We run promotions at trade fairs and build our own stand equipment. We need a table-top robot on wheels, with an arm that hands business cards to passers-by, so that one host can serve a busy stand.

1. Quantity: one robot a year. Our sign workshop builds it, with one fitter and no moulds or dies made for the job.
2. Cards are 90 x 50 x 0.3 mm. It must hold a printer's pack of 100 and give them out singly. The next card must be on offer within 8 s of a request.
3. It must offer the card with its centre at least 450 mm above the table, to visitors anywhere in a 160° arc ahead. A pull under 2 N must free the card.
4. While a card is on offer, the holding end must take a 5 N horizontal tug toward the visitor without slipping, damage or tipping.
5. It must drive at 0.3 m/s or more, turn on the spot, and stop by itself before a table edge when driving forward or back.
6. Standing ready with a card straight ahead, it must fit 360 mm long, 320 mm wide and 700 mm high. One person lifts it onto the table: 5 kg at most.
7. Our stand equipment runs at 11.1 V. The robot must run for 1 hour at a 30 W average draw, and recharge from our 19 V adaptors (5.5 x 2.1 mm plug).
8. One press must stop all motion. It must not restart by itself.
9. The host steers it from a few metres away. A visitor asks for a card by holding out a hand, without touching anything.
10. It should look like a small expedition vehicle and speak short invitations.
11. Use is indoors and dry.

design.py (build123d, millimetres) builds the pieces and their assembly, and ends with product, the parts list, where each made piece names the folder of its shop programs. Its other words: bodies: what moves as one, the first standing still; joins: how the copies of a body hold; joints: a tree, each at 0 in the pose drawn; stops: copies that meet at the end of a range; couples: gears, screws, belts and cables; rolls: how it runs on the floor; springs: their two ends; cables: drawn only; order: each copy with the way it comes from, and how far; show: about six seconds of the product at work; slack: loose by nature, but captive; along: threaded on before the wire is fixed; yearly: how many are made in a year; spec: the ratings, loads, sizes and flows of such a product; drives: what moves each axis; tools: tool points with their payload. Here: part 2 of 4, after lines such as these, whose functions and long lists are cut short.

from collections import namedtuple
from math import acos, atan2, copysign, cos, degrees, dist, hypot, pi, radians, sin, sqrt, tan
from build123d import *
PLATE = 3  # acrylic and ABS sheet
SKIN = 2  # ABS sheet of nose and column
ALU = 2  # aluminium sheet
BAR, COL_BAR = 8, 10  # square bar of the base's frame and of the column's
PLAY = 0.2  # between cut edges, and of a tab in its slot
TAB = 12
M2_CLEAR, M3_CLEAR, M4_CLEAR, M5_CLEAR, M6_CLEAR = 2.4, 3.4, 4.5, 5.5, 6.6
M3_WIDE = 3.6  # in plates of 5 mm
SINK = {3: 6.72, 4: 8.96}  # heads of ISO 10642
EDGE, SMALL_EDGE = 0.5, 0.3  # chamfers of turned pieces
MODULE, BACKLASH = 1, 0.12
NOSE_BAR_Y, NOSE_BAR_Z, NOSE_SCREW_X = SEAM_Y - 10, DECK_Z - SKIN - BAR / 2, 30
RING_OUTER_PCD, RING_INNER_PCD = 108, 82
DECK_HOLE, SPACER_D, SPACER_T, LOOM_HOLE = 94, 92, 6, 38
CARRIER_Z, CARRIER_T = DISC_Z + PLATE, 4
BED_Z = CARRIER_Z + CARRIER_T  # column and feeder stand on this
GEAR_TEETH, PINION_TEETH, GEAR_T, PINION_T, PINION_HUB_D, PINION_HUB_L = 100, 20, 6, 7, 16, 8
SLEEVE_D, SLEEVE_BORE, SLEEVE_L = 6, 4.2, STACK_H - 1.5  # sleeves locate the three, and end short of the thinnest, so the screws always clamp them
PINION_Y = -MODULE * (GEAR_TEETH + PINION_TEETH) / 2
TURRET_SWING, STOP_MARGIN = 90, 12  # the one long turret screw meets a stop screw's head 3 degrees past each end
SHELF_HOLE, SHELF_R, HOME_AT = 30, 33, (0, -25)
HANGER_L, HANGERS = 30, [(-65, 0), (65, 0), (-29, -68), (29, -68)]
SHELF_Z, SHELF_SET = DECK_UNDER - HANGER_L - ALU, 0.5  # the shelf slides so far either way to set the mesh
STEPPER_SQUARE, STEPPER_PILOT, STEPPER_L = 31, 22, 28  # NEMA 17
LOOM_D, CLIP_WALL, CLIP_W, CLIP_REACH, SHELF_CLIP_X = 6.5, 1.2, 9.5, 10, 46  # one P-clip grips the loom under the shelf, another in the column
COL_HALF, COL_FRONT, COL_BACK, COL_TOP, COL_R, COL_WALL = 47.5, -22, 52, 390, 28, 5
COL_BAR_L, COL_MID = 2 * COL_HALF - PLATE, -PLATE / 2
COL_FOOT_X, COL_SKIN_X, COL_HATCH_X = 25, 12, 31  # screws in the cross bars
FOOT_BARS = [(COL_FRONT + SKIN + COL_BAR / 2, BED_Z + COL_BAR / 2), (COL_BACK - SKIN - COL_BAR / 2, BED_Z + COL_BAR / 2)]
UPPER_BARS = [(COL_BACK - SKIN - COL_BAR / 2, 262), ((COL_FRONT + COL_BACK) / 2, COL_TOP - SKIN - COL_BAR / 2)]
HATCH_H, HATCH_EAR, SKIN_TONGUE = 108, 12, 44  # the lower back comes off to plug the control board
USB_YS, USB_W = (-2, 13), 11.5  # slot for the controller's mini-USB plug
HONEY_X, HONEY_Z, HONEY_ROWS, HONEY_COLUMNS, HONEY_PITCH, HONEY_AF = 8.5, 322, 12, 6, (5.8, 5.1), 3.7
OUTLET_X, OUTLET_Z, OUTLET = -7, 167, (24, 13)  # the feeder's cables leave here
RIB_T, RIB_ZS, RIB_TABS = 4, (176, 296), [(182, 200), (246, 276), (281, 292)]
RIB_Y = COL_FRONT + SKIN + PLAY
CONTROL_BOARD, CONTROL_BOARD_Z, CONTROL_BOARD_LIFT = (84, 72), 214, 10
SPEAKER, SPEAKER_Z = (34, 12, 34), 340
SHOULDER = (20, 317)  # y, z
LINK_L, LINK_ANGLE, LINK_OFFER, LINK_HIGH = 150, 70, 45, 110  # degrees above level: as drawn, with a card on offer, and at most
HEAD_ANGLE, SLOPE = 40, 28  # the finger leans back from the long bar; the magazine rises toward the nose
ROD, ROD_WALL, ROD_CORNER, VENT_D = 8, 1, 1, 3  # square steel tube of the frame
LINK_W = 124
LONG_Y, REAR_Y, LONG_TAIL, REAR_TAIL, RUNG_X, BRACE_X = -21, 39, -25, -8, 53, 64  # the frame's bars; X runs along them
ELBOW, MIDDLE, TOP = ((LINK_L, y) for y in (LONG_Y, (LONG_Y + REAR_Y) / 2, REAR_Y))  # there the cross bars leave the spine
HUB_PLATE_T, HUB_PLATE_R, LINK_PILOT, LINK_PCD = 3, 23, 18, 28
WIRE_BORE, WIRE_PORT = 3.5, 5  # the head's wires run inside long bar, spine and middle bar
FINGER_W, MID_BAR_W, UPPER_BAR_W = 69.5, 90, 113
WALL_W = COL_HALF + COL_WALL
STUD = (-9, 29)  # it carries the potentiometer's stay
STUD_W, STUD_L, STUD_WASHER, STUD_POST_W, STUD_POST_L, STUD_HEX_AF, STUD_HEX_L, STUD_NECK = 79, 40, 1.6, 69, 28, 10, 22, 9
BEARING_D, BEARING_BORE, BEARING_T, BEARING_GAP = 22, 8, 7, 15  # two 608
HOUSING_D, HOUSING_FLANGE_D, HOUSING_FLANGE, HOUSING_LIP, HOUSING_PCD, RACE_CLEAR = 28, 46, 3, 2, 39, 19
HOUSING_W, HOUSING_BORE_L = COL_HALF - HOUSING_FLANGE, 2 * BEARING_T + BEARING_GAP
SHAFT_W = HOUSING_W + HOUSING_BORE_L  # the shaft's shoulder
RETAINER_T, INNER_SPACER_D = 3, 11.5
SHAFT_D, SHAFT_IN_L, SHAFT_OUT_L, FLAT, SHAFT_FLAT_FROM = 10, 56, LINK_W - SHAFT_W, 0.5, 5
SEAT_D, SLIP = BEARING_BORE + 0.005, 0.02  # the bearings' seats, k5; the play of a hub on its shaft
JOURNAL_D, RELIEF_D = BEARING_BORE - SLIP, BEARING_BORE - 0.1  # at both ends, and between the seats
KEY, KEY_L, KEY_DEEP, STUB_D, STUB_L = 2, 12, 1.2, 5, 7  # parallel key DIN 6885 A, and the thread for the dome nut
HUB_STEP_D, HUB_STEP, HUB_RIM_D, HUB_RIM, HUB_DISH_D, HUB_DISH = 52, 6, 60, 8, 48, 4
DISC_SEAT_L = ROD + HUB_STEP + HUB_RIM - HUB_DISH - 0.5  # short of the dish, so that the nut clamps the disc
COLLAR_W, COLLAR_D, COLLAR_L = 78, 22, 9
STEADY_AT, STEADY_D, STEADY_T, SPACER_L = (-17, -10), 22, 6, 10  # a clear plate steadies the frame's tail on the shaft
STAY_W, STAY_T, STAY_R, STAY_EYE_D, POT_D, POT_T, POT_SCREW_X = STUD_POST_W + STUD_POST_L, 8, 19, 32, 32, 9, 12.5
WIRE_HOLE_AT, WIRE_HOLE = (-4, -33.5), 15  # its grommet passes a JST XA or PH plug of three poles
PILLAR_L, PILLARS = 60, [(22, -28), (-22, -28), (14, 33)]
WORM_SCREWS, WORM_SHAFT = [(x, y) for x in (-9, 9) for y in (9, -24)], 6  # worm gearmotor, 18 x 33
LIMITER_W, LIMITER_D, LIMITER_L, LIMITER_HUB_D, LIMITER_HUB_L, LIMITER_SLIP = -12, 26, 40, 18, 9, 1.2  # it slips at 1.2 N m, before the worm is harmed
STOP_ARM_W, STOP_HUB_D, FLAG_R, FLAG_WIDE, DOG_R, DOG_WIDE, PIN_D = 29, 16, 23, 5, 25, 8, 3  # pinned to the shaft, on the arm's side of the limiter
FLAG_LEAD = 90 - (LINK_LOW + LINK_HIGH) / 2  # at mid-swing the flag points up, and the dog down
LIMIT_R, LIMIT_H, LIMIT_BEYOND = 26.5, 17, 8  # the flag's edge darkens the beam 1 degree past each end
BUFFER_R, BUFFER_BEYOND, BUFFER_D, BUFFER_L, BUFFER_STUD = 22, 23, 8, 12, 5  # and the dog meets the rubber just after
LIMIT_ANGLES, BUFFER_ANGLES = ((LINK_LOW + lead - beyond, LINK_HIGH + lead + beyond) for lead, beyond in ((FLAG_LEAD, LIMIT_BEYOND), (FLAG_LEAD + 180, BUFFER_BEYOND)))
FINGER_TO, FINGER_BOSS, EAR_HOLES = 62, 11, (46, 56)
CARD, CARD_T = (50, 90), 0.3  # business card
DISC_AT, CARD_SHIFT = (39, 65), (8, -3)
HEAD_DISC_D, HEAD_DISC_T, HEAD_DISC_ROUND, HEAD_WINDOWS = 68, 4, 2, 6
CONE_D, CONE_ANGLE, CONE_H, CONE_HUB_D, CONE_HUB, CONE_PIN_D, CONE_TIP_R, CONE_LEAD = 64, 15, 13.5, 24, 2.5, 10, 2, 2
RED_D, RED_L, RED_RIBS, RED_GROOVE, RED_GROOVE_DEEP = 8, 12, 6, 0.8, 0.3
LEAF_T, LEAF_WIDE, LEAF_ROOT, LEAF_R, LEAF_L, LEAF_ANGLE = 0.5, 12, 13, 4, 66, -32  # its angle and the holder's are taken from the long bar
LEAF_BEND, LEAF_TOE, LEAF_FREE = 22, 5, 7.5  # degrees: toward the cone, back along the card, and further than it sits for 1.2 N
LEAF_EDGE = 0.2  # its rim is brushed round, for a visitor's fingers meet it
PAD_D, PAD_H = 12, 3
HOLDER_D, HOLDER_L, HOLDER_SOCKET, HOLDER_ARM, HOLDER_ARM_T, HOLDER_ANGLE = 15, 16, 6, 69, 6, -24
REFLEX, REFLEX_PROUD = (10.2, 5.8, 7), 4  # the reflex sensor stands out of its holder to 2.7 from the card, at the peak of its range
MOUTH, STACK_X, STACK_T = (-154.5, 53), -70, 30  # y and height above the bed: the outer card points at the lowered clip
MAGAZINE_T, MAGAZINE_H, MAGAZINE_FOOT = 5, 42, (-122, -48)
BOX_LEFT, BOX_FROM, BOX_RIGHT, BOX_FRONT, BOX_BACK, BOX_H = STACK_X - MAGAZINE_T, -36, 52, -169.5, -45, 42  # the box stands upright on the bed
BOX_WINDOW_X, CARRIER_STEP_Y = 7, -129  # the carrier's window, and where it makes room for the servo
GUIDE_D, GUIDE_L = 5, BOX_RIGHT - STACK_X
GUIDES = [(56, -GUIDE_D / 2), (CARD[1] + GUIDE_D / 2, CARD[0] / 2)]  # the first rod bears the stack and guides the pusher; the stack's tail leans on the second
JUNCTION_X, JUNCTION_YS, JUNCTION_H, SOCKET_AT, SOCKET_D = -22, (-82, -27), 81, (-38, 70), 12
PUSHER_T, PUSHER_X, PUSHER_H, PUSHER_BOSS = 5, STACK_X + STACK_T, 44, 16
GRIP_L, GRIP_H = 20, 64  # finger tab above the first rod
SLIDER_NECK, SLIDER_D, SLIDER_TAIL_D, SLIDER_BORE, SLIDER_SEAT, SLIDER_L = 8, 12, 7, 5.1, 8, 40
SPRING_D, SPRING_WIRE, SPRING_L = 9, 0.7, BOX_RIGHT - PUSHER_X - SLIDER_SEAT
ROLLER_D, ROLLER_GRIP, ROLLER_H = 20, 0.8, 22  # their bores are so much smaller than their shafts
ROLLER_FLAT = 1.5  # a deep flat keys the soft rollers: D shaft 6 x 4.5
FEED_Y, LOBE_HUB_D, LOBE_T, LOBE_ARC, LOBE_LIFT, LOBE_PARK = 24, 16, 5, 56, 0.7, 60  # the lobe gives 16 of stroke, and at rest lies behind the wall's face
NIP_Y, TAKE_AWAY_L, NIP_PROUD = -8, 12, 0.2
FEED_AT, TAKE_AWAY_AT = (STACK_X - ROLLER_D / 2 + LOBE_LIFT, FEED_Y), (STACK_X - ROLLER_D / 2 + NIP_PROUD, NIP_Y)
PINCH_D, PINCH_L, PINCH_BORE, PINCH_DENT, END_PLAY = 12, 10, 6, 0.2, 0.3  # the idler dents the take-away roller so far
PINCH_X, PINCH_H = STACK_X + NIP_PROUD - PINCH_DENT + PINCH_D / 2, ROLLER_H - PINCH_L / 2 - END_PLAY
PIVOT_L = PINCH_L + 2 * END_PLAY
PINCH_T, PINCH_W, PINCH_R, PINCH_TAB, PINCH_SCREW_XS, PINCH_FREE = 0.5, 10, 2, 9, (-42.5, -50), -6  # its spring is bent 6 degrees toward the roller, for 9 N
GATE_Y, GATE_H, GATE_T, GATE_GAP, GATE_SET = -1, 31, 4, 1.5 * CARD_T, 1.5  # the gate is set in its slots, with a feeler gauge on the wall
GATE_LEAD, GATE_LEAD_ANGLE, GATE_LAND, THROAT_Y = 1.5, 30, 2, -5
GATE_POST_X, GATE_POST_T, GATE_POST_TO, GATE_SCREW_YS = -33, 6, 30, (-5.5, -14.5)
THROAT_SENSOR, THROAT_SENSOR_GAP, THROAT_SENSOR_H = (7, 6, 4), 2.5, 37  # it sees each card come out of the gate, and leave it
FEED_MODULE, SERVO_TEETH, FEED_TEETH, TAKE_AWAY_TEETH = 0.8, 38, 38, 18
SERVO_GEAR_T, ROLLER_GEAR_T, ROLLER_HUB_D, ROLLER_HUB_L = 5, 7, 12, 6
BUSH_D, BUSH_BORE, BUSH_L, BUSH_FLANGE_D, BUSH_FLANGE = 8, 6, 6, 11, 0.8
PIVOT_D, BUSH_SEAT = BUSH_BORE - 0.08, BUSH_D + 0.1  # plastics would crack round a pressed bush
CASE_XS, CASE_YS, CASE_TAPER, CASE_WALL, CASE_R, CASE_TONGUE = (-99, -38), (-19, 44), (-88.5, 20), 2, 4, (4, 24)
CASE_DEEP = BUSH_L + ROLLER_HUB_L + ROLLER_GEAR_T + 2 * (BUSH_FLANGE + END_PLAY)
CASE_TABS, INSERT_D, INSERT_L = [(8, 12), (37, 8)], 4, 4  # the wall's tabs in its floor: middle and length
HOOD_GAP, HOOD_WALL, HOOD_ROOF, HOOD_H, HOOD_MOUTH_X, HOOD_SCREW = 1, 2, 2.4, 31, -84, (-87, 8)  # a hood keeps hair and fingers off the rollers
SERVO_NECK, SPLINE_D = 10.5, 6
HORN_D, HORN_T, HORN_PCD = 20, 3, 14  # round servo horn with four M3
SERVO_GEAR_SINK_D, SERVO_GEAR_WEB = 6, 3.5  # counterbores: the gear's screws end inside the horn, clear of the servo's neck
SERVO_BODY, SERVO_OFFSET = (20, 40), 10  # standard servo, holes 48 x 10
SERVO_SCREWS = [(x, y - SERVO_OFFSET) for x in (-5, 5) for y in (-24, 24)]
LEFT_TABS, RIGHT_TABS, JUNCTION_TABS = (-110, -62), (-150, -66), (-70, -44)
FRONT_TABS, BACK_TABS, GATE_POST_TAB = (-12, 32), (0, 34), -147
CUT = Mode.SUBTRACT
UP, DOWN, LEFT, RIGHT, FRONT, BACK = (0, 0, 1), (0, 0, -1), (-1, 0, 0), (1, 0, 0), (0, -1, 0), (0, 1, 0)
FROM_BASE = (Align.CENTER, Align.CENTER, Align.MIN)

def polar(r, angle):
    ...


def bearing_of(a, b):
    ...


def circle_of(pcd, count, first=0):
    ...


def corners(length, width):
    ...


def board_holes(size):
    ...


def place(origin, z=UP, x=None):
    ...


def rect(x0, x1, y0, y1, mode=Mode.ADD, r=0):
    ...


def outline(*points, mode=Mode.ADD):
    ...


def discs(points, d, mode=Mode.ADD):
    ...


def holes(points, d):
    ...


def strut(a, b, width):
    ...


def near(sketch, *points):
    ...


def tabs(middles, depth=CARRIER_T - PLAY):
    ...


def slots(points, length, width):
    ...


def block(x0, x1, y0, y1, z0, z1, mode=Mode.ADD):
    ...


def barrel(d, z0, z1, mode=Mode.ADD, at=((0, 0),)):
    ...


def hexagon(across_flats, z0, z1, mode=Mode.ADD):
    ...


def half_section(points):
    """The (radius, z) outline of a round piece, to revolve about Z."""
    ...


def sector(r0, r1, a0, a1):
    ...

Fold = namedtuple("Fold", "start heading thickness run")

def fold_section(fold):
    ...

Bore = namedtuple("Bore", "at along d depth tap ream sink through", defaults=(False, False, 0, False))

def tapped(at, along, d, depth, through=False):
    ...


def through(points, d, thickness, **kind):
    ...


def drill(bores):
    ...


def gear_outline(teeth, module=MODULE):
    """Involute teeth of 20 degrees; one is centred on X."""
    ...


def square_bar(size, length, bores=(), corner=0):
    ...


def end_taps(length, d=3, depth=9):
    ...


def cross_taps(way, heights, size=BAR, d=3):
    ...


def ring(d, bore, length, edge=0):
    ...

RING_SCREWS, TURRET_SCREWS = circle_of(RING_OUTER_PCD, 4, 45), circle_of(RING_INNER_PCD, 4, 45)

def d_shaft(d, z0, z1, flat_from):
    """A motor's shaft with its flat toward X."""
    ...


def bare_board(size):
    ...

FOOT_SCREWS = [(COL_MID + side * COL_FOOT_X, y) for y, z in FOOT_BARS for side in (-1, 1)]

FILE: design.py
def hub_gear(teeth, face, hub_d, hub_l, bore, bores, module=MODULE):
    with BuildPart() as gear:
        extrude(Pos(Z=hub_l) * gear_outline(teeth, module), face, dir=UP)
        barrel(hub_d, 0, hub_l)
        barrel(bore, 0, hub_l + face, CUT)
        drill(bores)
    return gear.part


PINION_BORE = 5
PINION_BORES = [tapped((PINION_HUB_D / 2, 0, PINION_HUB_L / 2), LEFT, 3, PINION_HUB_D / 2, True)]


def make_pinion():
    return hub_gear(PINION_TEETH, PINION_T, PINION_HUB_D, PINION_HUB_L, PINION_BORE, PINION_BORES)


STEPPER_SCREWS = [(x, y + PINION_Y) for x, y in corners(STEPPER_SQUARE, STEPPER_SQUARE)]
LONG_SCREW = TURRET_SCREWS[1]
STOP_SCREWS = [polar(RING_INNER_PCD / 2, degrees(atan2(*LONG_SCREW[::-1])) + side * (TURRET_SWING + STOP_MARGIN)) for side in (-1, 1)]


def make_motor_shelf():
    with BuildPart() as shelf:
        with BuildSketch():
            Circle(SHELF_R)
            rect(HANGERS[0][0] - 6, HANGERS[1][0] + 6, -8, 8, r=6)
            rect(HANGERS[2][0] - 6, HANGERS[3][0] + 6, PINION_Y - 22, PINION_Y + 4, r=6)
            rect(-22, 22, PINION_Y, 0)
            for at in STOP_SCREWS:
                strut((0, 0), at, 18)
            discs(STOP_SCREWS, 18)
            holes(STOP_SCREWS, M5_CLEAR)
            holes([(0, 0)], SHELF_HOLE)
            holes([(0, PINION_Y)], STEPPER_PILOT + PLAY)
            holes(STEPPER_SCREWS + [(SHELF_CLIP_X, 0)], M3_CLEAR)
            with Locations(*HANGERS):
                SlotCenterToCenter(2 * SHELF_SET, M3_CLEAR, rotation=90, mode=CUT)
            holes([HOME_AT], M2_CLEAR)
        extrude(amount=ALU)
    return shelf.part


def grommet(length, width, sheet, lip=1.5):
    """A rubber grommet in a round or oblong hole."""
    with BuildPart() as rubber:
        for grow, z0, z1, mode in ((lip, -1, sheet + 1, Mode.ADD), (lip + 1, 0, sheet, CUT), (0, 0, sheet, Mode.ADD), (-lip, -1, sheet + 1, CUT)):
            with BuildSketch(Plane.XY.offset(z0)):
                SlotOverall(length + 2 * grow, width + 2 * grow) if length > width else Circle(width / 2 + grow)
            extrude(amount=z1 - z0, mode=mode)
    return rubber.part


def make_stepper():
    with BuildPart() as motor:
        block(-21, 21, -21, 21, -STEPPER_L, 0)
        chamfer(motor.edges().filter_by(Axis.Z), 4)
        barrel(STEPPER_PILOT, 0, 2)
        block(21, 27, -8, 8, -STEPPER_L, 10 - STEPPER_L)
        barrel(5.04, -12, 2, CUT)
        barrel(3, -4.5, 0, CUT, corners(STEPPER_SQUARE, STEPPER_SQUARE))
    return motor.part


def make_stepper_shaft():
    return d_shaft(5, -12, 23, 7)


def make_home_switch():  # the home screw passes through its slot
    with BuildPart() as switch:
        block(-3, 3, -6, 6, 0, 13)
        block(-3, 3, -3, 3, 6, 13, CUT)
        barrel(2, 0, 5, CUT)
    return switch.part


def make_carrier():
    right, left, step = BOX_RIGHT + PLATE, -WALL_W, CASE_XS[1]
    with BuildPart() as carrier:
        with BuildSketch() as shape:
            outline((left, COL_BACK), (COL_HALF, COL_BACK), (COL_HALF, COL_FRONT), (right, BOX_BACK), (right, BOX_FRONT), (step, BOX_FRONT),
                    (step, CARRIER_STEP_Y), (BOX_LEFT, CARRIER_STEP_Y), (BOX_LEFT, BOX_BACK), (left, COL_FRONT))
            fillet(near(shape, (step, CARRIER_STEP_Y)), 5)
            holes([(0, 0)], LOOM_HOLE)
            holes(TURRET_SCREWS, SLEEVE_D + PLAY)
            holes(FOOT_SCREWS, M3_CLEAR)
            holes([(-NOSE_SCREW_X, NOSE_BAR_Y)], 8)  # a key reaches the nose's screws through this and the window
            rect(BOX_WINDOW_X, BOX_RIGHT - 8, BOX_FRONT + 12, JUNCTION_YS[0], CUT, r=8)
            slots([(BOX_LEFT + MAGAZINE_T / 2, y) for y in LEFT_TABS], MAGAZINE_T, TAB)
            slots([(GATE_POST_X + GATE_POST_T / 2, GATE_POST_TAB)], GATE_POST_T, TAB)
            for x, ys in ((BOX_RIGHT, RIGHT_TABS), (JUNCTION_X, JUNCTION_TABS)):
                slots([(x + PLATE / 2, y) for y in ys], PLATE, TAB)
            for y, xs in ((BOX_FRONT, FRONT_TABS), (BOX_BACK - PLATE, BACK_TABS)):
                slots([(x, y + PLATE / 2) for x in xs], TAB, PLATE)
            slots([(COL_MID, COL_FRONT + SKIN / 2)], TAB, PLATE - PLAY)
        extrude(amount=CARRIER_T)
    return carrier.part


# ---------------------------------------------------------------- column
def from_shoulder(y, z):
    return SHOULDER[0] - y, z - SHOULDER[1]


COL_BAR_BORES = (end_taps(COL_BAR_L) + cross_taps(BACK, [COL_BAR_L / 2 + side * COL_FOOT_X for side in (-1, 1)], COL_BAR)
                 + cross_taps(RIGHT, [COL_BAR_L / 2 + side * x for x in (COL_SKIN_X, COL_HATCH_X) for side in (-1, 1)], COL_BAR))
HOUSING_SCREWS = circle_of(HOUSING_PCD, 3, 90)


def make_column_bar():
    return square_bar(COL_BAR, COL_BAR_L, COL_BAR_BORES)


def column_side(inset, clearance):
    (front, foot), (back, top) = from_shoulder(COL_FRONT + inset, BED_Z), from_shoulder(COL_BACK - inset, COL_TOP - inset)
    with BuildSketch() as side:
        rect(back, front, foot, top)
        fillet(side.vertices().group_by(Axis.Y)[-1], COL_R - inset)
        holes([from_shoulder(*bar) for bar in FOOT_BARS + UPPER_BARS], clearance)
        for z0, z1 in RIB_TABS:
            notch, low = from_shoulder(RIB_Y + RIB_T, z0 - PLAY / 2)
            rect(notch, front + 1, low, low + z1 - z0 + PLAY, CUT)
    return side.sketch


def make_arm_wall():
    with BuildPart() as wall:
        with BuildSketch():
            add(column_side(0, M3_WIDE))
            holes([(0, 0)], HOUSING_D + PLAY)
            holes([STUD], M6_CLEAR)
            holes(HOUSING_SCREWS + PILLARS, M3_WIDE)
            holes([WIRE_HOLE_AT], WIRE_HOLE)
        extrude(amount=COL_WALL)
    return wall.part


def make_column_wall():
    with BuildPart() as wall:
        with BuildSketch():
            add(column_side(SKIN + PLAY, M3_CLEAR))
            (front, low), (back, high) = from_shoulder(USB_YS[0], CONTROL_BOARD_Z - USB_W / 2), from_shoulder(USB_YS[1], CONTROL_BOARD_Z + USB_W / 2)
            rect(back, front, low, high, CUT, r=2)
        extrude(amount=PLATE)
    return wall.part


CONTROL_BOARD_FEET = [(COL_MID + x, CONTROL_BOARD_Z + z) for x, z in board_holes(CONTROL_BOARD)]
RIB_BORES = through([(x, z - BED_Z) for x, z in CONTROL_BOARD_FEET], M3_CLEAR, RIB_T, sink=SINK[3])


def make_rib():
    with BuildPart() as rib:
        with BuildSketch():
            rect(-COL_HALF, COL_HALF - PLATE, RIB_ZS[0] - BED_Z, RIB_ZS[1] - BED_Z)
            for z0, z1 in RIB_TABS:
                rect(-WALL_W, COL_HALF, z0 - BED_Z, z1 - BED_Z)
            rect(COL_MID - 30, COL_MID + 30, RIB_ZS[0] + 12 - BED_Z, RIB_ZS[1] - 12 - BED_Z, CUT, r=8)
        extrude(amount=RIB_T)
        drill(RIB_BORES)
    return rib.part


COL_STRAIGHT = COL_TOP - COL_R - BED_Z
SKIN_FOLD = Fold((COL_BACK, HATCH_H), 90, SKIN, [COL_STRAIGHT - HATCH_H, (90, COL_R - SKIN), COL_BACK - COL_FRONT - 2 * COL_R, (90, COL_R - SKIN), COL_STRAIGHT + PLATE])
SKIN_SCREWS = [(COL_MID + side * COL_SKIN_X, UPPER_BARS[0][1]) for side in (-1, 1)]
HATCH_SCREWS = [(COL_MID + side * COL_HATCH_X, z) for y, z in (FOOT_BARS[1], UPPER_BARS[0]) for side in (-1, 1)]


def on_column(x, height):
    """A place on the skin's front, `height` along it from the bed."""
    turn = max(height - COL_STRAIGHT, 0) / (COL_R - SKIN / 2)
    out = Vector(0, -cos(turn), sin(turn))
    return place(Vector(x, COL_FRONT + COL_R, min(height, COL_STRAIGHT)) + out * COL_R, out, RIGHT)


def make_column_skin():
    cells = [on_column(HONEY_X + (column + row % 2 / 2) * HONEY_PITCH[0], HONEY_Z - BED_Z + (HONEY_ROWS - 1 - row) * HONEY_PITCH[1])
             for row in range(HONEY_ROWS) for column in range(HONEY_COLUMNS - row % 2)]
    with BuildPart() as skin:
        extrude(Plane.YZ.offset(PLAY - COL_HALF) * fold_section(SKIN_FOLD), 2 * COL_HALF - PLAY, dir=RIGHT)
        for x0, x1 in ((-COL_HALF, COL_MID - TAB / 2), (COL_MID + TAB / 2, COL_HALF)):
            block(x0, x1, COL_FRONT, 0, -PLATE, PLAY, CUT)
        for x0, x1 in ((-COL_HALF, COL_MID - SKIN_TONGUE / 2), (COL_MID + SKIN_TONGUE / 2, COL_HALF)):
            block(x0, x1, 0, COL_BACK, HATCH_H, HATCH_H + HATCH_EAR, CUT)
        with BuildSketch(*cells):
            RegularPolygon(HONEY_AF / 2, 6, major_radius=False, rotation=30)
        extrude(amount=2 * SKIN, both=True, mode=CUT)
        with BuildSketch(on_column(OUTLET_X, OUTLET_Z - BED_Z)):
            SlotOverall(*OUTLET)
        extrude(amount=-SKIN, mode=CUT)
        with Locations(*[place((x, COL_BACK, z - BED_Z), BACK) for x, z in SKIN_SCREWS]):
            Cylinder(M3_CLEAR / 2, 4 * SKIN, mode=CUT)
    return skin.part


def make_hatch():
    top = HATCH_H + HATCH_EAR - PLAY
    with BuildPart() as hatch:
        with BuildSketch():
            rect(PLAY - COL_HALF, COL_HALF, PLAY, top)
            rect(COL_MID - SKIN_TONGUE / 2 - PLAY, COL_MID + SKIN_TONGUE / 2 + PLAY, HATCH_H - PLAY, top, CUT)
            holes([(x, z - BED_Z) for x, z in HATCH_SCREWS], M3_CLEAR)
        extrude(amount=SKIN)
    return hatch.part


def make_control_board():
    return bare_board(CONTROL_BOARD)


def make_speaker():
    with BuildPart() as speaker:
        Box(SPEAKER[0], SPEAKER[2], SPEAKER[1], align=FROM_BASE)
        barrel(28, SPEAKER[1] - 1.5, SPEAKER[1], CUT)
    return speaker.part


def make_compass():
    with BuildPart() as compass:
        barrel(20, 0, 7)
        fillet(compass.edges().group_by(Axis.Z)[-1], 1.5)
        barrel(16, 6, 7, CUT)
    return compass.part


def make_compass_dial():
    with BuildPart() as dial:
        barrel(16, 6, 7.4)
        fillet(dial.edges().group_by(Axis.Z)[-1], 0.8)
    return dial.part


# ================================================================ shoulder
LIMIT_SCREWS, BUFFERS = [polar(LIMIT_R, a) for a in LIMIT_ANGLES], [polar(BUFFER_R, a) for a in BUFFER_ANGLES]


def make_bulkhead():
    with BuildPart() as plate:
        with BuildSketch() as shape:
            outline((-29, -33), (28, -33), (19, 38), (9, 38), (-15, 14))
            fillet(shape.vertices(), 4)
            holes([(0, 0)], 9 + PLAY)
            holes(WORM_SCREWS + PILLARS, M3_CLEAR)
        extrude(amount=ALU)
    return plate.part


def make_worm_motor():
    with BuildPart() as motor:
        block(-16, 16, -31, 15, -25, 0)
        fillet(motor.edges().filter_by(Axis.Z), 3)
        with Locations(place((0, -31, -12.5), FRONT)):
            Cylinder(12.2, 31, align=FROM_BASE)
        barrel(9, 0, 1.5)
        barrel(WORM_SHAFT + 0.04, -15, 1.5, CUT)
        barrel(3, -6, 0, CUT, WORM_SCREWS)
    return motor.part


def make_worm_motor_shaft():
    return d_shaft(WORM_SHAFT, -15, 14, 3)


def make_limit_switch():
    with BuildPart() as switch:
        block(-8, 2.5, -3, 3, 0, LIMIT_H)
        block(-8, -2.5, -3, 3, 3.5, LIMIT_H - 3.5, CUT)
        barrel(2, 0, 6, CUT)
    return switch.part


def make_buffer():
    return ring(BUFFER_D, BUFFER_STUD - 0.3, BUFFER_L)


def radial(d, angle, z, size, depth):
    return tapped((*polar(d / 2, angle), z), (*polar(-1, angle), 0), size, depth, True)


def turned(outside, inside, bores=()):
    """A round piece: its outside runs up Z, its inside back down."""
    with BuildPart() as piece:
        revolve(half_section(outside + inside), Axis.Z)
        drill(bores)
    return piece.part


def make_torque_limiter():  # friction plates and an Oldham coupling between two clamp hubs
    with BuildPart() as limiter:
        barrel(LIMITER_D, LIMITER_HUB_L, LIMITER_L - LIMITER_HUB_L)
        chamfer(limiter.edges().filter_by(GeomType.CIRCLE), EDGE)
        barrel(LIMITER_HUB_D, 0, LIMITER_L)
        for bore, end, way in ((WORM_SHAFT - SLIP, 0, 1), (JOURNAL_D, LIMITER_L, -1)):
            barrel(bore, end, end + way * (LIMITER_HUB_L + 3), CUT)
            block(0, LIMITER_HUB_D, -0.5, 0.5, end, end + way * LIMITER_HUB_L, CUT)
    return limiter.part


def cross_hole(d, angle, z):
    """For the stop arm's pin."""
    return Bore((*polar(d / 2, angle), z), (*polar(-1, angle), 0), PIN_D, d, ream=True, through=True)


STOP_ARM_BORES = through([(0, 0)], BEARING_BORE, ROD, ream=True) + [cross_hole(STOP_HUB_D, 90, ROD / 2)]


def make_stop_arm():
    with BuildPart() as lever:
        with BuildSketch():
            Circle(STOP_HUB_D / 2)
            rect(0, FLAG_R, -FLAG_WIDE / 2, FLAG_WIDE / 2, r=1)
            rect(-DOG_R, 0, -DOG_WIDE / 2, DOG_WIDE / 2, r=1)
        extrude(amount=ROD)
        drill(STOP_ARM_BORES)
    return lever.part


HOUSING_L = HOUSING_BORE_L + HOUSING_LIP
HOUSING_OUTSIDE = [(HOUSING_FLANGE_D / 2, 0), (HOUSING_FLANGE_D / 2, HOUSING_FLANGE), (HOUSING_D / 2, HOUSING_FLANGE), (HOUSING_D / 2, HOUSING_L - 1), (HOUSING_D / 2 - 1, HOUSING_L)]
HOUSING_INSIDE = [(RACE_CLEAR / 2, HOUSING_L), (RACE_CLEAR / 2, HOUSING_BORE_L), (BEARING_D / 2, HOUSING_BORE_L), (BEARING_D / 2, 0.5), (BEARING_D / 2 + 0.5, 0)]
HOUSING_BORES = through(HOUSING_SCREWS, M3_CLEAR, HOUSING_FLANGE)


def make_bearing_housing():
    return turned(HOUSING_OUTSIDE, HOUSING_INSIDE, HOUSING_BORES)


def make_bearing_spacer():
    return ring(BEARING_D - PLAY, RACE_CLEAR, BEARING_GAP)


def make_inner_spacer():
    return ring(INNER_SPACER_D, BEARING_BORE + PLAY / 2, BEARING_GAP)


RETAINER_BORES = through(BUFFERS, BUFFER_STUD, RETAINER_T) + through(HOUSING_SCREWS, 3, RETAINER_T, tap=True)


def make_retainer():  # it also carries the limit switches and the buffers
    with BuildPart() as retainer:
        with BuildSketch():
            Circle(HOUSING_FLANGE_D / 2)
            rect(-29.5, 29.5, -10, 14.5, r=5)
            holes([(0, 0)], RACE_CLEAR)
            holes(LIMIT_SCREWS, M2_CLEAR)
        extrude(amount=RETAINER_T)
        drill(RETAINER_BORES)
    return retainer.part


def make_bearing_outer():
    return ring(BEARING_D, 12.6, BEARING_T, 0.3)


def make_bearing_inner():
    return ring(12.5, BEARING_BORE, BEARING_T)


DISC_SEAT_TO = SHAFT_OUT_L + DISC_SEAT_L
SHAFT_END, KEY_AT = DISC_SEAT_TO + STUB_L, SHAFT_OUT_L + DISC_SEAT_L / 2
SHAFT_ROUNDS = [(JOURNAL_D, -SHAFT_IN_L, -HOUSING_BORE_L), (SEAT_D, -HOUSING_BORE_L, BEARING_T - HOUSING_BORE_L), (RELIEF_D, BEARING_T - HOUSING_BORE_L, -BEARING_T),
                (SEAT_D, -BEARING_T, 0), (SHAFT_D, 0, SHAFT_OUT_L), (JOURNAL_D, SHAFT_OUT_L, DISC_SEAT_TO), (STUB_D, DISC_SEAT_TO, SHAFT_END)]
SHAFT_BORES = [cross_hole(JOURNAL_D, FLAG_LEAD + 90, STOP_ARM_W + ROD / 2 - SHAFT_W)]


def key_outline():
    with BuildSketch(Plane.YZ.offset(JOURNAL_D / 2 - KEY_DEEP)) as shape:
        with Locations((0, KEY_AT)):
            SlotOverall(KEY_L, KEY, rotation=90)
    return shape.sketch


def make_shoulder_shaft():
    with BuildPart() as shaft:
        for size in SHAFT_ROUNDS:
            barrel(*size)
        rims = shaft.edges().filter_by(GeomType.CIRCLE).group_by(Axis.Z)
        chamfer([rims[0][0], rims[-2].sort_by(SortBy.RADIUS)[-1], rims[-1][0]], EDGE)
        block(SHAFT_D / 2 - FLAT, SHAFT_D, -SHAFT_D, SHAFT_D, SHAFT_FLAT_FROM, SHAFT_OUT_L, CUT)
        extrude(key_outline(), KEY, mode=CUT)
        drill(SHAFT_BORES)
    return shaft.part


def make_key():
    with BuildPart() as key:
        extrude(key_outline(), KEY)
    return key.part


POT_SCREWS = [(-POT_SCREW_X, 0), (POT_SCREW_X, 0)]
STAY_BORES = through(POT_SCREWS, M3_CLEAR, STAY_T) + through([STUD], M4_CLEAR, STAY_T)


def make_pot_stay():
    with BuildPart() as stay:
        with BuildSketch():
            Circle(STAY_R)
            strut((0, 0), STUD, STAY_R + 3)
            discs([STUD], STAY_EYE_D)
            holes([(0, 0)], SHAFT_D + 2)
        extrude(amount=STAY_T)
        drill(STAY_BORES)
    return stay.part


def make_potentiometer():
    with BuildPart() as pot:
        barrel(POT_D, 0, POT_T)
        block(-1, 9, -POT_D / 2 - 7, 0, 0, POT_T - 2)
        barrel(14.06, 0, POT_T, CUT)
        barrel(3, 0, POT_T - 1, CUT, POT_SCREWS)
    return pot.part


def make_potentiometer_rotor():
    with BuildPart() as rotor:
        with BuildSketch():
            Circle(7)
            holes([(0, 0)], SHAFT_D + 0.04)
            rect(SHAFT_D / 2 - FLAT + 0.02, 6, -3, 3)
        extrude(amount=POT_T)
    return rotor.part


COLLAR_BORES = [radial(COLLAR_D, 0, COLLAR_L / 2, 4, COLLAR_D / 2)]


def make_collar():
    with BuildPart() as collar:
        add(ring(COLLAR_D, SHAFT_D + SLIP, COLLAR_L, EDGE))
        drill(COLLAR_BORES)
    return collar.part


HUB_FACE = HUB_STEP + HUB_RIM
HUB_OUTSIDE = [(LINK_PILOT / 2 - 0.5, -ROD), (LINK_PILOT / 2, 0.5 - ROD), (LINK_PILOT / 2, 0), (HUB_STEP_D / 2, 0), (HUB_STEP_D / 2, HUB_STEP),
               (HUB_RIM_D / 2 - 0.5, HUB_STEP), (HUB_RIM_D / 2, HUB_STEP + 0.5), (HUB_RIM_D / 2, HUB_FACE - 0.5), (HUB_RIM_D / 2 - 0.5, HUB_FACE)]
HUB_DISH_INSIDE = [(HUB_DISH_D / 2, HUB_FACE), (HUB_DISH_D / 2 - HUB_DISH, HUB_FACE - HUB_DISH), (BEARING_BORE / 2, HUB_FACE - HUB_DISH)]
HUB_SEAT_INSIDE = [(BEARING_BORE / 2, SMALL_EDGE - ROD), (BEARING_BORE / 2 + SMALL_EDGE, -ROD)]
LINK_SCREWS, KEYWAY_TO = circle_of(LINK_PCD, 3, 60), BEARING_BORE / 2 + 1
SHOULDER_DISC_BORES = [tapped((x, y, 0), UP, 3, 6) for x, y in LINK_SCREWS + [STEADY_AT]]

def make_shoulder_disc():
    with BuildPart() as disc:
        add(turned(HUB_OUTSIDE, HUB_DISH_INSIDE + HUB_SEAT_INSIDE, SHOULDER_DISC_BORES))
        block(0, KEYWAY_TO, -KEY / 2, KEY / 2, -ROD, HUB_FACE, CUT)
    return disc.part


STUD_POST_BORES = [tapped((0, 0, 0), UP, 6, 11.5), tapped((0, 0, STUD_POST_L), DOWN, 4, 6.5)]
STUD_CROWNS = [(STUD_HEX_AF / 2 + r, z) for r, z in ((-0.25, 0), (1, 1.25), (1, STUD_HEX_L - 1.25), (-0.25, STUD_HEX_L))]  # its hexagon is chamfered like a nut


def make_stud_post():
    with BuildPart() as post:
        hexagon(STUD_HEX_AF, 0, STUD_HEX_L)
        revolve(half_section([(0, 0), *STUD_CROWNS, (0, STUD_HEX_L)]), Axis.Z, mode=Mode.INTERSECT)
        barrel(STUD_NECK, STUD_HEX_L, STUD_POST_L)
        drill(STUD_POST_BORES)
    return post.part


# ================================================================ frame and head
# A tube of the frame: the ends of its middle line, their mitres, and its holes. It is drawn along Z, with X to the left of that line.
Tube = namedtuple("Tube", "start end mitres bores", defaults=((0, 0), ()))
FRAME_YS = LONG_Y + ROD / 2, REAR_Y - ROD / 2  # between the long bar and the rear bar
BRACE_TO = BRACE_X + FRAME_YS[1] - FRAME_YS[0]
LONG_BAR = Tube((LONG_TAIL, LONG_Y), ELBOW, (0, -45))
SPINE = Tube(ELBOW, TOP, (45, -45), [Bore((0, -ROD / 2, MIDDLE[1] - LONG_Y), BACK, WIRE_PORT, ROD_WALL, through=True)])
REAR_BAR = Tube(TOP, (REAR_TAIL, REAR_Y), (45, 0), [Bore((ROD / 2, 0, LINK_L - x), LEFT, VENT_D, ROD_WALL, through=True) for x in (RUNG_X, BRACE_TO)])
RUNG = Tube((RUNG_X, FRAME_YS[0]), (RUNG_X, FRAME_YS[1]))
BRACE = Tube((BRACE_X, FRAME_YS[0]), (BRACE_TO, FRAME_YS[1]), (-45, -45))
LOWER_BAR_L, MID_BAR_L, UPPER_BAR_L = LINK_W - FINGER_W - ROD, LINK_W - MID_BAR_W, LINK_W - UPPER_BAR_W


def square_tube(length, mitres=(0, 0), bores=()):
    with BuildPart() as tube:
        with BuildSketch(Plane.XY.offset(-ROD)):
            RectangleRounded(ROD, ROD, ROD_CORNER)
            Rectangle(ROD - 2 * ROD_WALL, ROD - 2 * ROD_WALL, mode=CUT)
        extrude(amount=length + 2 * ROD)
        for z, mitre, keep in zip((0, length), mitres, (Keep.TOP, Keep.BOTTOM)):
            split(bisect_by=Plane((0, 0, z), z_dir=(-tan(radians(mitre)), 0, 1)), keep=keep)
        drill(bores)
    return tube.part


def frame_tube(tube):
    return square_tube(dist(tube.start, tube.end), tube.mitres, tube.bores)


def make_long_bar():
    return frame_tube(LONG_BAR)


def make_spine():
    return frame_tube(SPINE)


def make_rear_bar():
    return frame_tube(REAR_BAR)


def make_rung():
    return frame_tube(RUNG)


def make_brace():
    return frame_tube(BRACE)


def make_lower_bar():
    return square_tube(LOWER_BAR_L)


def make_middle_bar():
    return square_tube(MID_BAR_L)


UPPER_BAR_BORES = through([(0, 0)], 4, UPPER_BAR_L, tap=True)


def make_upper_bar():
    return square_bar(ROD, UPPER_BAR_L, UPPER_BAR_BORES, ROD_CORNER)


HUB_PLATE_BORES = through(LINK_SCREWS + [STEADY_AT], M3_CLEAR, HUB_PLATE_T)


def make_hub_plate():
    (low, high), r = FRAME_YS, HUB_PLATE_R
    with BuildPart() as plate:
        with BuildSketch():
            outline((-r, low), (r, low), (r, r / 2), (r / 2, high), (REAR_TAIL, high), (-r, r / 2))
            holes([(0, 0)], LINK_PILOT + PLAY)
        extrude(amount=HUB_PLATE_T)
        drill(HUB_PLATE_BORES)
    return plate.part


EARS = [(0, h) for h in EAR_HOLES]
FINGER_BORES = through(EARS, 3, ROD, tap=True) + through([(0, 0)], VENT_D, ROD)


def make_finger():
    with BuildPart() as finger:
        with BuildSketch():
            rect(-ROD / 2, ROD / 2, 0, FINGER_TO, r=ROD_CORNER)
            Circle(FINGER_BOSS / 2)
        extrude(amount=ROD)
        drill(FINGER_BORES)
    return finger.part


def make_wire_grommet():  # in the long bar's open tail
    with BuildPart() as rubber:
        barrel(ROD - 2 * ROD_WALL + PLAY, 0, 6)
        barrel(ROD, -1.5, 0)
        barrel(WIRE_BORE, -1.5, 6, CUT)
    return rubber.part


def make_steady_plate():
    with BuildPart() as plate:
        with BuildSketch():
            strut((0, 0), STEADY_AT, STEADY_D)
            discs([(0, 0), STEADY_AT], STEADY_D)
            holes([(0, 0)], SHAFT_D + PLAY)
            holes([STEADY_AT], M4_CLEAR)  # wide, so that the plate finds its place on the shaft
        extrude(amount=STEADY_T)
    return plate.part


RED_BORE, RED_GROOVES = 4.2, [RED_L * k / RED_RIBS for k in range(1, RED_RIBS)]


def make_red_sleeve():
    with BuildPart() as sleeve:
        add(ring(RED_D, RED_BORE, RED_L, SMALL_EDGE))
        with BuildSketch(Plane.XZ), Locations(*[(RED_D / 2, z) for z in RED_GROOVES]):
            Rectangle(2 * RED_GROOVE_DEEP, RED_GROOVE)
        revolve(axis=Axis.Z, mode=CUT)
    return sleeve.part


def head_disc_blank():
    ear = [(-DISC_AT[0], h - DISC_AT[1]) for h in EAR_HOLES]
    with BuildPart() as blank:
        with BuildSketch() as shape:
            Circle(HEAD_DISC_D / 2)
            rect(ear[0][0] - 6.5, -HEAD_DISC_D / 4, ear[0][1] - 6.5, ear[1][1] + 6.5, r=5)
            fillet(near(shape, (-HEAD_DISC_D / 3, ear[0][1] - 6.5), (-HEAD_DISC_D / 2, ear[1][1] + 6.5)), 3)
            with PolarLocations(0, HEAD_WINDOWS):
                add(sector(16, 27, -20, 20), mode=CUT)
            holes([(0, 0)], CONE_PIN_D + PLAY)
            holes(ear, M3_CLEAR)
        extrude(amount=HEAD_DISC_T)
    return blank.part


def make_head_disc():
    with BuildPart() as disc:
        add(head_disc_blank())
        fillet(disc.faces().sort_by(Axis.Z)[0].outer_wire().edges(), HEAD_DISC_ROUND)
    return disc.part


CONE_SLOPE = tan(radians(CONE_ANGLE))
CONE_BACK = [(CONE_PIN_D / 2, -HEAD_DISC_T), (CONE_PIN_D / 2, 0), (CONE_HUB_D / 2, 0), (CONE_HUB_D / 2, CONE_HUB), (CONE_D / 2, CONE_HUB)]
CONE_EDGE_R = CONE_D / 2 - CONE_LEAD
CONE_FACE = [(CONE_D / 2, CONE_H - CONE_EDGE_R * CONE_SLOPE - CONE_LEAD), (CONE_EDGE_R, CONE_H - CONE_EDGE_R * CONE_SLOPE), (CONE_TIP_R, CONE_H - CONE_TIP_R * CONE_SLOPE)]


def make_cone():
    return turned(CONE_BACK + CONE_FACE, [(0, CONE_FACE[-1][1]), (0, -HEAD_DISC_T)])


LEAF_FOLD = Fold((-LEAF_WIDE / 2 - 1, -LEAF_T), 0, LEAF_T,
                 [LEAF_WIDE / 2 + 1 + LEAF_ROOT, (-LEAF_BEND, LEAF_R), LEAF_L, (LEAF_BEND + LEAF_TOE, LEAF_R), PAD_D + 1])


def make_leaf():
    with BuildPart() as leaf:
        extrude(Plane.XZ * fold_section(LEAF_FOLD), LEAF_WIDE / 2, both=True)
        fillet([e for e in leaf.edges() if abs(e.length - LEAF_T) < 1e-4], LEAF_WIDE / 2 - 1)
        rim = [face for face in leaf.faces() if any(abs(e.length - LEAF_T) < 1e-4 for e in face.edges())]
        fillet([e for face in rim for e in face.edges() if abs(e.length - LEAF_T) > 1e-4], LEAF_EDGE)
        barrel(RED_BORE, -LEAF_T, 0, CUT)
    return leaf.part


def make_pad():
    with BuildPart() as pad:
        crown = (PAD_D ** 2 / 4 + PAD_H ** 2) / (2 * PAD_H)
        with Locations((0, 0, PAD_H - crown)):
            Sphere(crown)
        split(bisect_by=Plane.XY)
    return pad.part


def make_sensor_holder():
    """Its socket slips onto the middle bar from the side; the wires leave that bar through a window and run along the arm."""
    eye, floor = polar(HOLDER_ARM, HOLDER_ANGLE), HOLDER_L - HOLDER_SOCKET
    with BuildPart() as holder:
        barrel(HOLDER_D, 0, HOLDER_L)
        fillet(holder.edges().group_by(Axis.Z)[-1], 1)
        with BuildSketch():
            strut((0, 0), eye, HOLDER_ARM_T)
            with Locations(Location(eye, HOLDER_ANGLE)):
                RectangleRounded(REFLEX[0] + 4, REFLEX[1] + 4, 1.5)
                Rectangle(REFLEX[0] + PLAY, REFLEX[1] + PLAY, mode=CUT)
        extrude(amount=HOLDER_ARM_T)
        with BuildSketch(Plane.XY.offset(HOLDER_L)):
            rect(-HOLDER_D, (ROD + PLAY) / 2, -(ROD + PLAY) / 2, (ROD + PLAY) / 2, r=ROD_CORNER)
        extrude(amount=-HOLDER_SOCKET, mode=CUT)
        with Locations(Rot(Z=HOLDER_ANGLE)):
            block(-2, HOLDER_D, -2, 2, HOLDER_ARM_T, floor, CUT)
    return holder.part


def make_card_sensor():
    with BuildPart() as sensor:
        Box(*REFLEX, align=FROM_BASE)
    return sensor.part


def make_card():
    with BuildPart() as card:
        Box(*CARD, CARD_T, align=FROM_BASE)
    return card.part


# ================================================================ feeder: upright plates are drawn with Y up from the bed
def on_slope(y, h):
    """A place of the magazine, on an upright plate."""
    return tuple(sum(parts) for parts in zip(MOUTH, polar(y, -SLOPE), polar(h, 90 - SLOPE)))


SLOPED = Location(MOUTH, -SLOPE)
GUIDE_HOLES = [on_slope(*at) for at in GUIDES]
ROLLER_GAP = 1  # round each roller in the wall


def make_magazine_wall():
    """Its front stands on the gear case; its nose above the take-away roller is one side of the throat."""
    behind, reach, top = CASE_YS[1] + PLAY, ROLLER_D / 2, on_slope(CARD[1], MAGAZINE_H)
    with BuildPart() as wall:
        with BuildSketch() as shape:
            outline(on_slope(THROAT_Y, 0), on_slope(behind, 0), on_slope(behind, -CASE_DEEP), (MAGAZINE_FOOT[0], 0), (MAGAZINE_FOOT[1], 0),
                    (MAGAZINE_FOOT[1], top[1] - 6), top, on_slope(THROAT_Y, MAGAZINE_H))
            tabs(LEFT_TABS)
            holes(GUIDE_HOLES, M3_WIDE)
            with Locations(SLOPED):
                rect(THROAT_Y - 1, NIP_Y + reach, -1, ROLLER_H + TAKE_AWAY_L / 2 + ROLLER_GAP, CUT)
                rect(FEED_Y - reach, FEED_Y + reach, ROLLER_H - LOBE_T / 2 - ROLLER_GAP, ROLLER_H + LOBE_T / 2 + ROLLER_GAP, CUT, r=1)
                for middle, length in CASE_TABS:
                    rect(middle - length / 2, middle + length / 2, PLAY - BUSH_L, 1)
        extrude(amount=MAGAZINE_T)
    return wall.part


def plain_wall(x0, x1, middles, rods=()):
    with BuildPart() as wall:
        with BuildSketch():
            rect(x0, x1, 0, BOX_H)
            tabs(middles)
            if rods:
                holes(rods, M3_CLEAR)
        extrude(amount=PLATE)
    return wall.part


def make_box_side():
    return plain_wall(BOX_FRONT, BOX_BACK, RIGHT_TABS, GUIDE_HOLES)


def make_box_front():
    return plain_wall(BOX_FROM, BOX_RIGHT, FRONT_TABS)


def make_box_back():
    return plain_wall(JUNCTION_X + PLATE, BOX_RIGHT, BACK_TABS)


def make_junction_plate():
    with BuildPart() as wall:
        with BuildSketch() as shape:
            rect(*JUNCTION_YS, 0, BOX_H)
            rect(2 * SOCKET_AT[0] - JUNCTION_YS[1], JUNCTION_YS[1], 0, JUNCTION_H)
            fillet(shape.vertices().group_by(Axis.Y)[-1], 4)
            tabs(JUNCTION_TABS)
            holes(GUIDE_HOLES[1:], GUIDE_D + 2 * PLAY)
            holes([SOCKET_AT], SOCKET_D + PLAY)
        extrude(amount=PLATE)
    return wall.part


GATE_POST_BORES = [tapped((*on_slope(y, GATE_H), GATE_POST_T / 2), (*polar(-1, 90 - SLOPE), 0), 3, 9) for y in GATE_SCREW_YS]
GATE_SCREWS = [(GATE_POST_X + GATE_POST_T / 2, y) for y in GATE_SCREW_YS]


def make_gate_post():
    """It carries the gate, and in its notch the gear case's tongue."""
    front, heel = BOX_FRONT + PLATE, on_slope(GATE_POST_TO, 0)
    with BuildPart() as post:
        with BuildSketch():
            outline((front, 0), (heel[0], 0), heel, on_slope(GATE_Y, 0), on_slope(GATE_Y, GATE_H), on_slope(CASE_YS[0], GATE_H), (front, MOUTH[1] + 17))
            tabs([GATE_POST_TAB])
            with Locations(SLOPED):
                rect(CASE_TONGUE[0] - PLAY, CASE_TONGUE[1] + PLAY, -BUSH_L, 1, CUT)
        extrude(amount=GATE_POST_T)
        drill(GATE_POST_BORES)
    return post.part


def make_gate():
    """Its bevel leads the outer card into the throat, and stops the next."""
    edge, end, land = STACK_X + GATE_GAP, GATE_POST_X + GATE_POST_T + 3, GATE_Y - GATE_LEAD
    with BuildPart() as gate:
        with BuildSketch():
            outline((edge + GATE_LEAD * tan(radians(GATE_LEAD_ANGLE)), GATE_Y), (edge, land), (edge, land - GATE_LAND), (edge + 4, NIP_Y),
                    (CASE_XS[1], CASE_YS[0]), (end, CASE_YS[0]), (end, GATE_Y))
            with Locations(*GATE_SCREWS):
                SlotCenterToCenter(2 * GATE_SET, M3_CLEAR, mode=CUT)
        extrude(amount=GATE_T)
    return gate.part


def make_throat_sensor():
    with BuildPart() as sensor:
        Box(*THROAT_SENSOR, align=(Align.MAX, Align.MAX, Align.MIN))
    return sensor.part


# The servo's gear meshes with both rollers' gears.
FEED_CENTRES, TAKE_AWAY_CENTRES = (FEED_MODULE * (SERVO_TEETH + teeth) / 2 for teeth in (FEED_TEETH, TAKE_AWAY_TEETH))
SHAFT_SPAN = dist(TAKE_AWAY_AT, FEED_AT)
SERVO_BEARING = bearing_of(TAKE_AWAY_AT, FEED_AT) - degrees(acos((TAKE_AWAY_CENTRES ** 2 + SHAFT_SPAN ** 2 - FEED_CENTRES ** 2) / (2 * TAKE_AWAY_CENTRES * SHAFT_SPAN)))
SERVO_AT = tuple(a + b for a, b in zip(TAKE_AWAY_AT, polar(TAKE_AWAY_CENTRES, SERVO_BEARING)))
ROLLER_AXES = [FEED_AT, TAKE_AWAY_AT]
CASE_SCREWS = [(CASE_XS[1] - CASE_R, CASE_YS[0] + CASE_R), (CASE_XS[1] - CASE_R, CASE_YS[1] - CASE_R), (CASE_XS[0] + CASE_R, CASE_YS[1] - CASE_R), (-90, 3)]
PINCH_SCREWS = [(x, NIP_Y) for x in PINCH_SCREW_XS]


def case_outline():
    """It narrows from the feed gear to the small take-away gear."""
    (left, right), (front, back) = CASE_XS, CASE_YS
    square, taper = [(right, front), (right, back), (left, back)], [(left, CASE_TAPER[1]), (CASE_TAPER[0], front)]
    with BuildSketch() as shape:
        outline(*square, *taper)
        fillet(near(shape, *square), CASE_R)
        fillet(near(shape, *taper), ROLLER_D / 2)
    return shape.sketch


def make_gear_case():  # its top is the magazine's floor
    with BuildPart() as case:
        extrude(case_outline(), CASE_DEEP, dir=DOWN)
        with BuildSketch(Plane.XY.offset(-BUSH_L)) as room:
            add(case_outline())
            offset(amount=-CASE_WALL)
            holes(CASE_SCREWS, 2 * CASE_R + PLAY)
            fillet([v for v in room.vertices() if any(dist((v.X, v.Y), at) < CASE_R + PLAY for at in CASE_SCREWS)], 1)
        extrude(amount=-CASE_DEEP, mode=CUT)
        block(CASE_XS[1], GATE_POST_X + GATE_POST_T, *CASE_TONGUE, -BUSH_L, 0)
        for middle, length in CASE_TABS:
            block(BOX_LEFT - PLAY, STACK_X + PLAY, middle - length / 2 - PLAY, middle + length / 2 + PLAY, -BUSH_L, 0, CUT)
        barrel(BUSH_SEAT + 0.1, -BUSH_L, 0, CUT, ROLLER_AXES)
        barrel(INSERT_D, -BUSH_L, 0, CUT, PINCH_SCREWS + [HOOD_SCREW])
        barrel(INSERT_D, -CASE_DEEP, INSERT_L + 3 - CASE_DEEP, CUT, CASE_SCREWS)
    return case.part


SERVO_TAPS = [(SERVO_AT[0] + x, SERVO_AT[1] - y) for x, y in SERVO_SCREWS]
SERVO_PLATE_BORES = through(ROLLER_AXES, BUSH_SEAT, BUSH_L) + through(SERVO_TAPS, 3, BUSH_L, tap=True) + through(CASE_SCREWS, M3_CLEAR, BUSH_L)


def make_servo_plate():
    with BuildPart() as plate:
        with BuildSketch():
            add(case_outline())
            slots([(SERVO_AT[0], SERVO_AT[1] + SERVO_OFFSET)], SERVO_BODY[0] + PLAY, SERVO_BODY[1] + PLAY)
        extrude(amount=BUSH_L)
        drill(SERVO_PLATE_BORES)
    return plate.part


def make_roller_hood():
    inside, right = ROLLER_D + 2 * HOOD_GAP, BOX_LEFT - PLAY
    with BuildPart() as hood:
        for d, top, mode in ((inside + 2 * HOOD_WALL, HOOD_H, Mode.ADD), (inside, HOOD_H - HOOD_ROOF, CUT)):
            with BuildSketch():
                rect(TAKE_AWAY_AT[0] - d / 2, right + d, NIP_Y - d / 2, FEED_Y + d / 2, r=d / 2 - 1)
            extrude(amount=top, mode=mode)
        block(right, 0, -CARD[1], CARD[1], 0, HOOD_H, CUT)
        block(HOOD_MOUTH_X, 0, -CARD[1], NIP_Y, 0, HOOD_H - HOOD_ROOF, CUT)  # the card swings out here
        barrel(2 * CASE_R + 1, 0, HOOD_H, at=[HOOD_SCREW])
        barrel(M3_WIDE, 0, HOOD_H, CUT, [HOOD_SCREW])
    return hood.part


def make_pusher():
    with BuildPart() as pusher:
        with BuildSketch():
            rect(1, CARD[1], 1, PUSHER_H, r=3)
            discs(GUIDES, PUSHER_BOSS)
            rect(GUIDES[0][0] - GRIP_L / 2, GUIDES[0][0] + GRIP_L / 2, 1, GRIP_H, r=5)
            rect(FEED_Y + 12, CARD[1] - 12, 12, PUSHER_H - 10, CUT, r=6)
            holes(GUIDES[:1], SLIDER_NECK + PLAY)
            with Locations(GUIDES[1]):
                SlotCenterToCenter(1, GUIDE_D + 2 * PLAY, rotation=bearing_of(*GUIDES), mode=CUT)
        extrude(amount=PUSHER_T)
    return pusher.part


SLIDER_OUTSIDE = [(SLIDER_NECK / 2, 0), (SLIDER_NECK / 2, PUSHER_T), (SLIDER_D / 2, PUSHER_T), (SLIDER_D / 2, SLIDER_SEAT), (SLIDER_TAIL_D / 2, SLIDER_SEAT),
                  (SLIDER_TAIL_D / 2, SLIDER_L - EDGE), (SLIDER_TAIL_D / 2 - EDGE, SLIDER_L)]


def make_slider():
    return turned(SLIDER_OUTSIDE, [(SLIDER_BORE / 2, SLIDER_L), (SLIDER_BORE / 2, 0)])


GUIDE_BORES = end_taps(GUIDE_L, depth=7)


def make_guide_rod():
    with BuildPart() as rod:
        barrel(GUIDE_D, 0, GUIDE_L)
        drill(GUIDE_BORES)
    return rod.part


def make_pusher_spring():
    return ring(SPRING_D, SPRING_D - 2 * SPRING_WIRE, SPRING_L)


BUSH_OUTSIDE = [(BUSH_FLANGE_D / 2, -BUSH_FLANGE), (BUSH_FLANGE_D / 2, 0), (BUSH_D / 2, 0), (BUSH_D / 2, BUSH_L - 0.6), (BUSH_D / 2 - 0.2, BUSH_L)]


def make_bush():
    return turned(BUSH_OUTSIDE, [(BUSH_BORE / 2, BUSH_L), (BUSH_BORE / 2, -BUSH_FLANGE)])


SHAFT_FOOT_H, ROLLER_GEAR_H = -CASE_DEEP - BUSH_L, BUSH_FLANGE + END_PLAY - CASE_DEEP
GEAR_FLAT_X, ROLLER_FLAT_X = BUSH_BORE / 2 - FLAT, BUSH_BORE / 2 - ROLLER_FLAT
ROLLER_SHAFT_L = round(ROLLER_H + TAKE_AWAY_L / 2 - SHAFT_FOOT_H)
ROLLER_FLATS = [(GEAR_FLAT_X, BUSH_L + 1, BUSH_L + 1 + ROLLER_GEAR_T), (ROLLER_FLAT_X, ROLLER_SHAFT_L - TAKE_AWAY_L - 1, ROLLER_SHAFT_L)]  # for the gear's set screw, and for the roller


def make_roller_shaft():
    with BuildPart() as shaft:
        barrel(PIVOT_D, 0, ROLLER_SHAFT_L)
        chamfer(shaft.edges().filter_by(GeomType.CIRCLE), SMALL_EDGE)
        for x, *span in ROLLER_FLATS:
            block(x, BUSH_BORE, -BUSH_BORE, BUSH_BORE, *span, CUT)
    return shaft.part


def roller_bore():
    with BuildSketch() as bore:
        Circle((PIVOT_D - ROLLER_GRIP) / 2)
        rect(ROLLER_FLAT_X - ROLLER_GRIP / 2, BUSH_BORE, -BUSH_BORE, BUSH_BORE, CUT)
    return bore.sketch


def make_feed_roller():
    with BuildPart() as roller:
        with BuildSketch():
            Circle(LOBE_HUB_D / 2)
            add(sector(BUSH_BORE, ROLLER_D / 2, -LOBE_ARC / 2, LOBE_ARC / 2))
            add(roller_bore(), mode=CUT)
        extrude(amount=LOBE_T)
    return roller.part


def make_take_away_roller():
    with BuildPart() as roller:
        barrel(ROLLER_D, 0, TAKE_AWAY_L)
        chamfer(roller.edges().filter_by(GeomType.CIRCLE), EDGE)
        extrude(roller_bore(), TAKE_AWAY_L, mode=CUT)
    return roller.part


def make_pinch_roller():
    return ring(PINCH_D, PINCH_BORE, PINCH_L, EDGE)


def make_pivot_sleeve():
    return ring(PIVOT_D, SLEEVE_BORE, PIVOT_L, SMALL_EDGE)


PINCH_BENDS = 2 * PINCH_R + PINCH_T  # what its two bends take, along and up
PINCH_FOLD = Fold((CASE_XS[1], PINCH_T), 180, PINCH_T, [CASE_XS[1] - PINCH_X - PINCH_TAB / 2 - PINCH_BENDS, (-90, PINCH_R), PINCH_H - PINCH_T - PINCH_BENDS, (90, PINCH_R), PINCH_TAB])


def make_pinch_spring():
    with BuildPart() as spring:
        extrude(Plane.XZ * fold_section(PINCH_FOLD), PINCH_W / 2, both=True)
        fillet([e for e in spring.edges() if abs(e.length - PINCH_T) < 1e-4], 2)
        barrel(M3_CLEAR, 0, PINCH_T, CUT, [(x, 0) for x in PINCH_SCREW_XS])
        barrel(SLEEVE_BORE, PINCH_H - PINCH_T, PINCH_H, CUT, [(PINCH_X, 0)])
    return spring.part


ROLLER_GEAR_BORES = [radial(ROLLER_HUB_D, 0, ROLLER_HUB_L / 2, 3, ROLLER_HUB_D / 2)]
HORN_SCREWS = circle_of(HORN_PCD, 4)
SERVO_GEAR_BORES = through([(0, 0)], SPLINE_D, SERVO_GEAR_T, ream=True) + through(HORN_SCREWS, 3.2, SERVO_GEAR_T)


def roller_gear(teeth):
    return hub_gear(teeth, ROLLER_GEAR_T, ROLLER_HUB_D, ROLLER_HUB_L, BUSH_BORE, ROLLER_GEAR_BORES, FEED_MODULE)


def make_feed_gear():
    return roller_gear(FEED_TEETH)


def make_take_away_gear():
    return roller_gear(TAKE_AWAY_TEETH)


def make_servo_gear():
    with BuildPart() as gear:
        extrude(gear_outline(SERVO_TEETH, FEED_MODULE), SERVO_GEAR_T, dir=UP)
        drill(SERVO_GEAR_BORES)
        barrel(SERVO_GEAR_SINK_D, 0, SERVO_GEAR_T - SERVO_GEAR_WEB, CUT, HORN_SCREWS)
    return gear.part
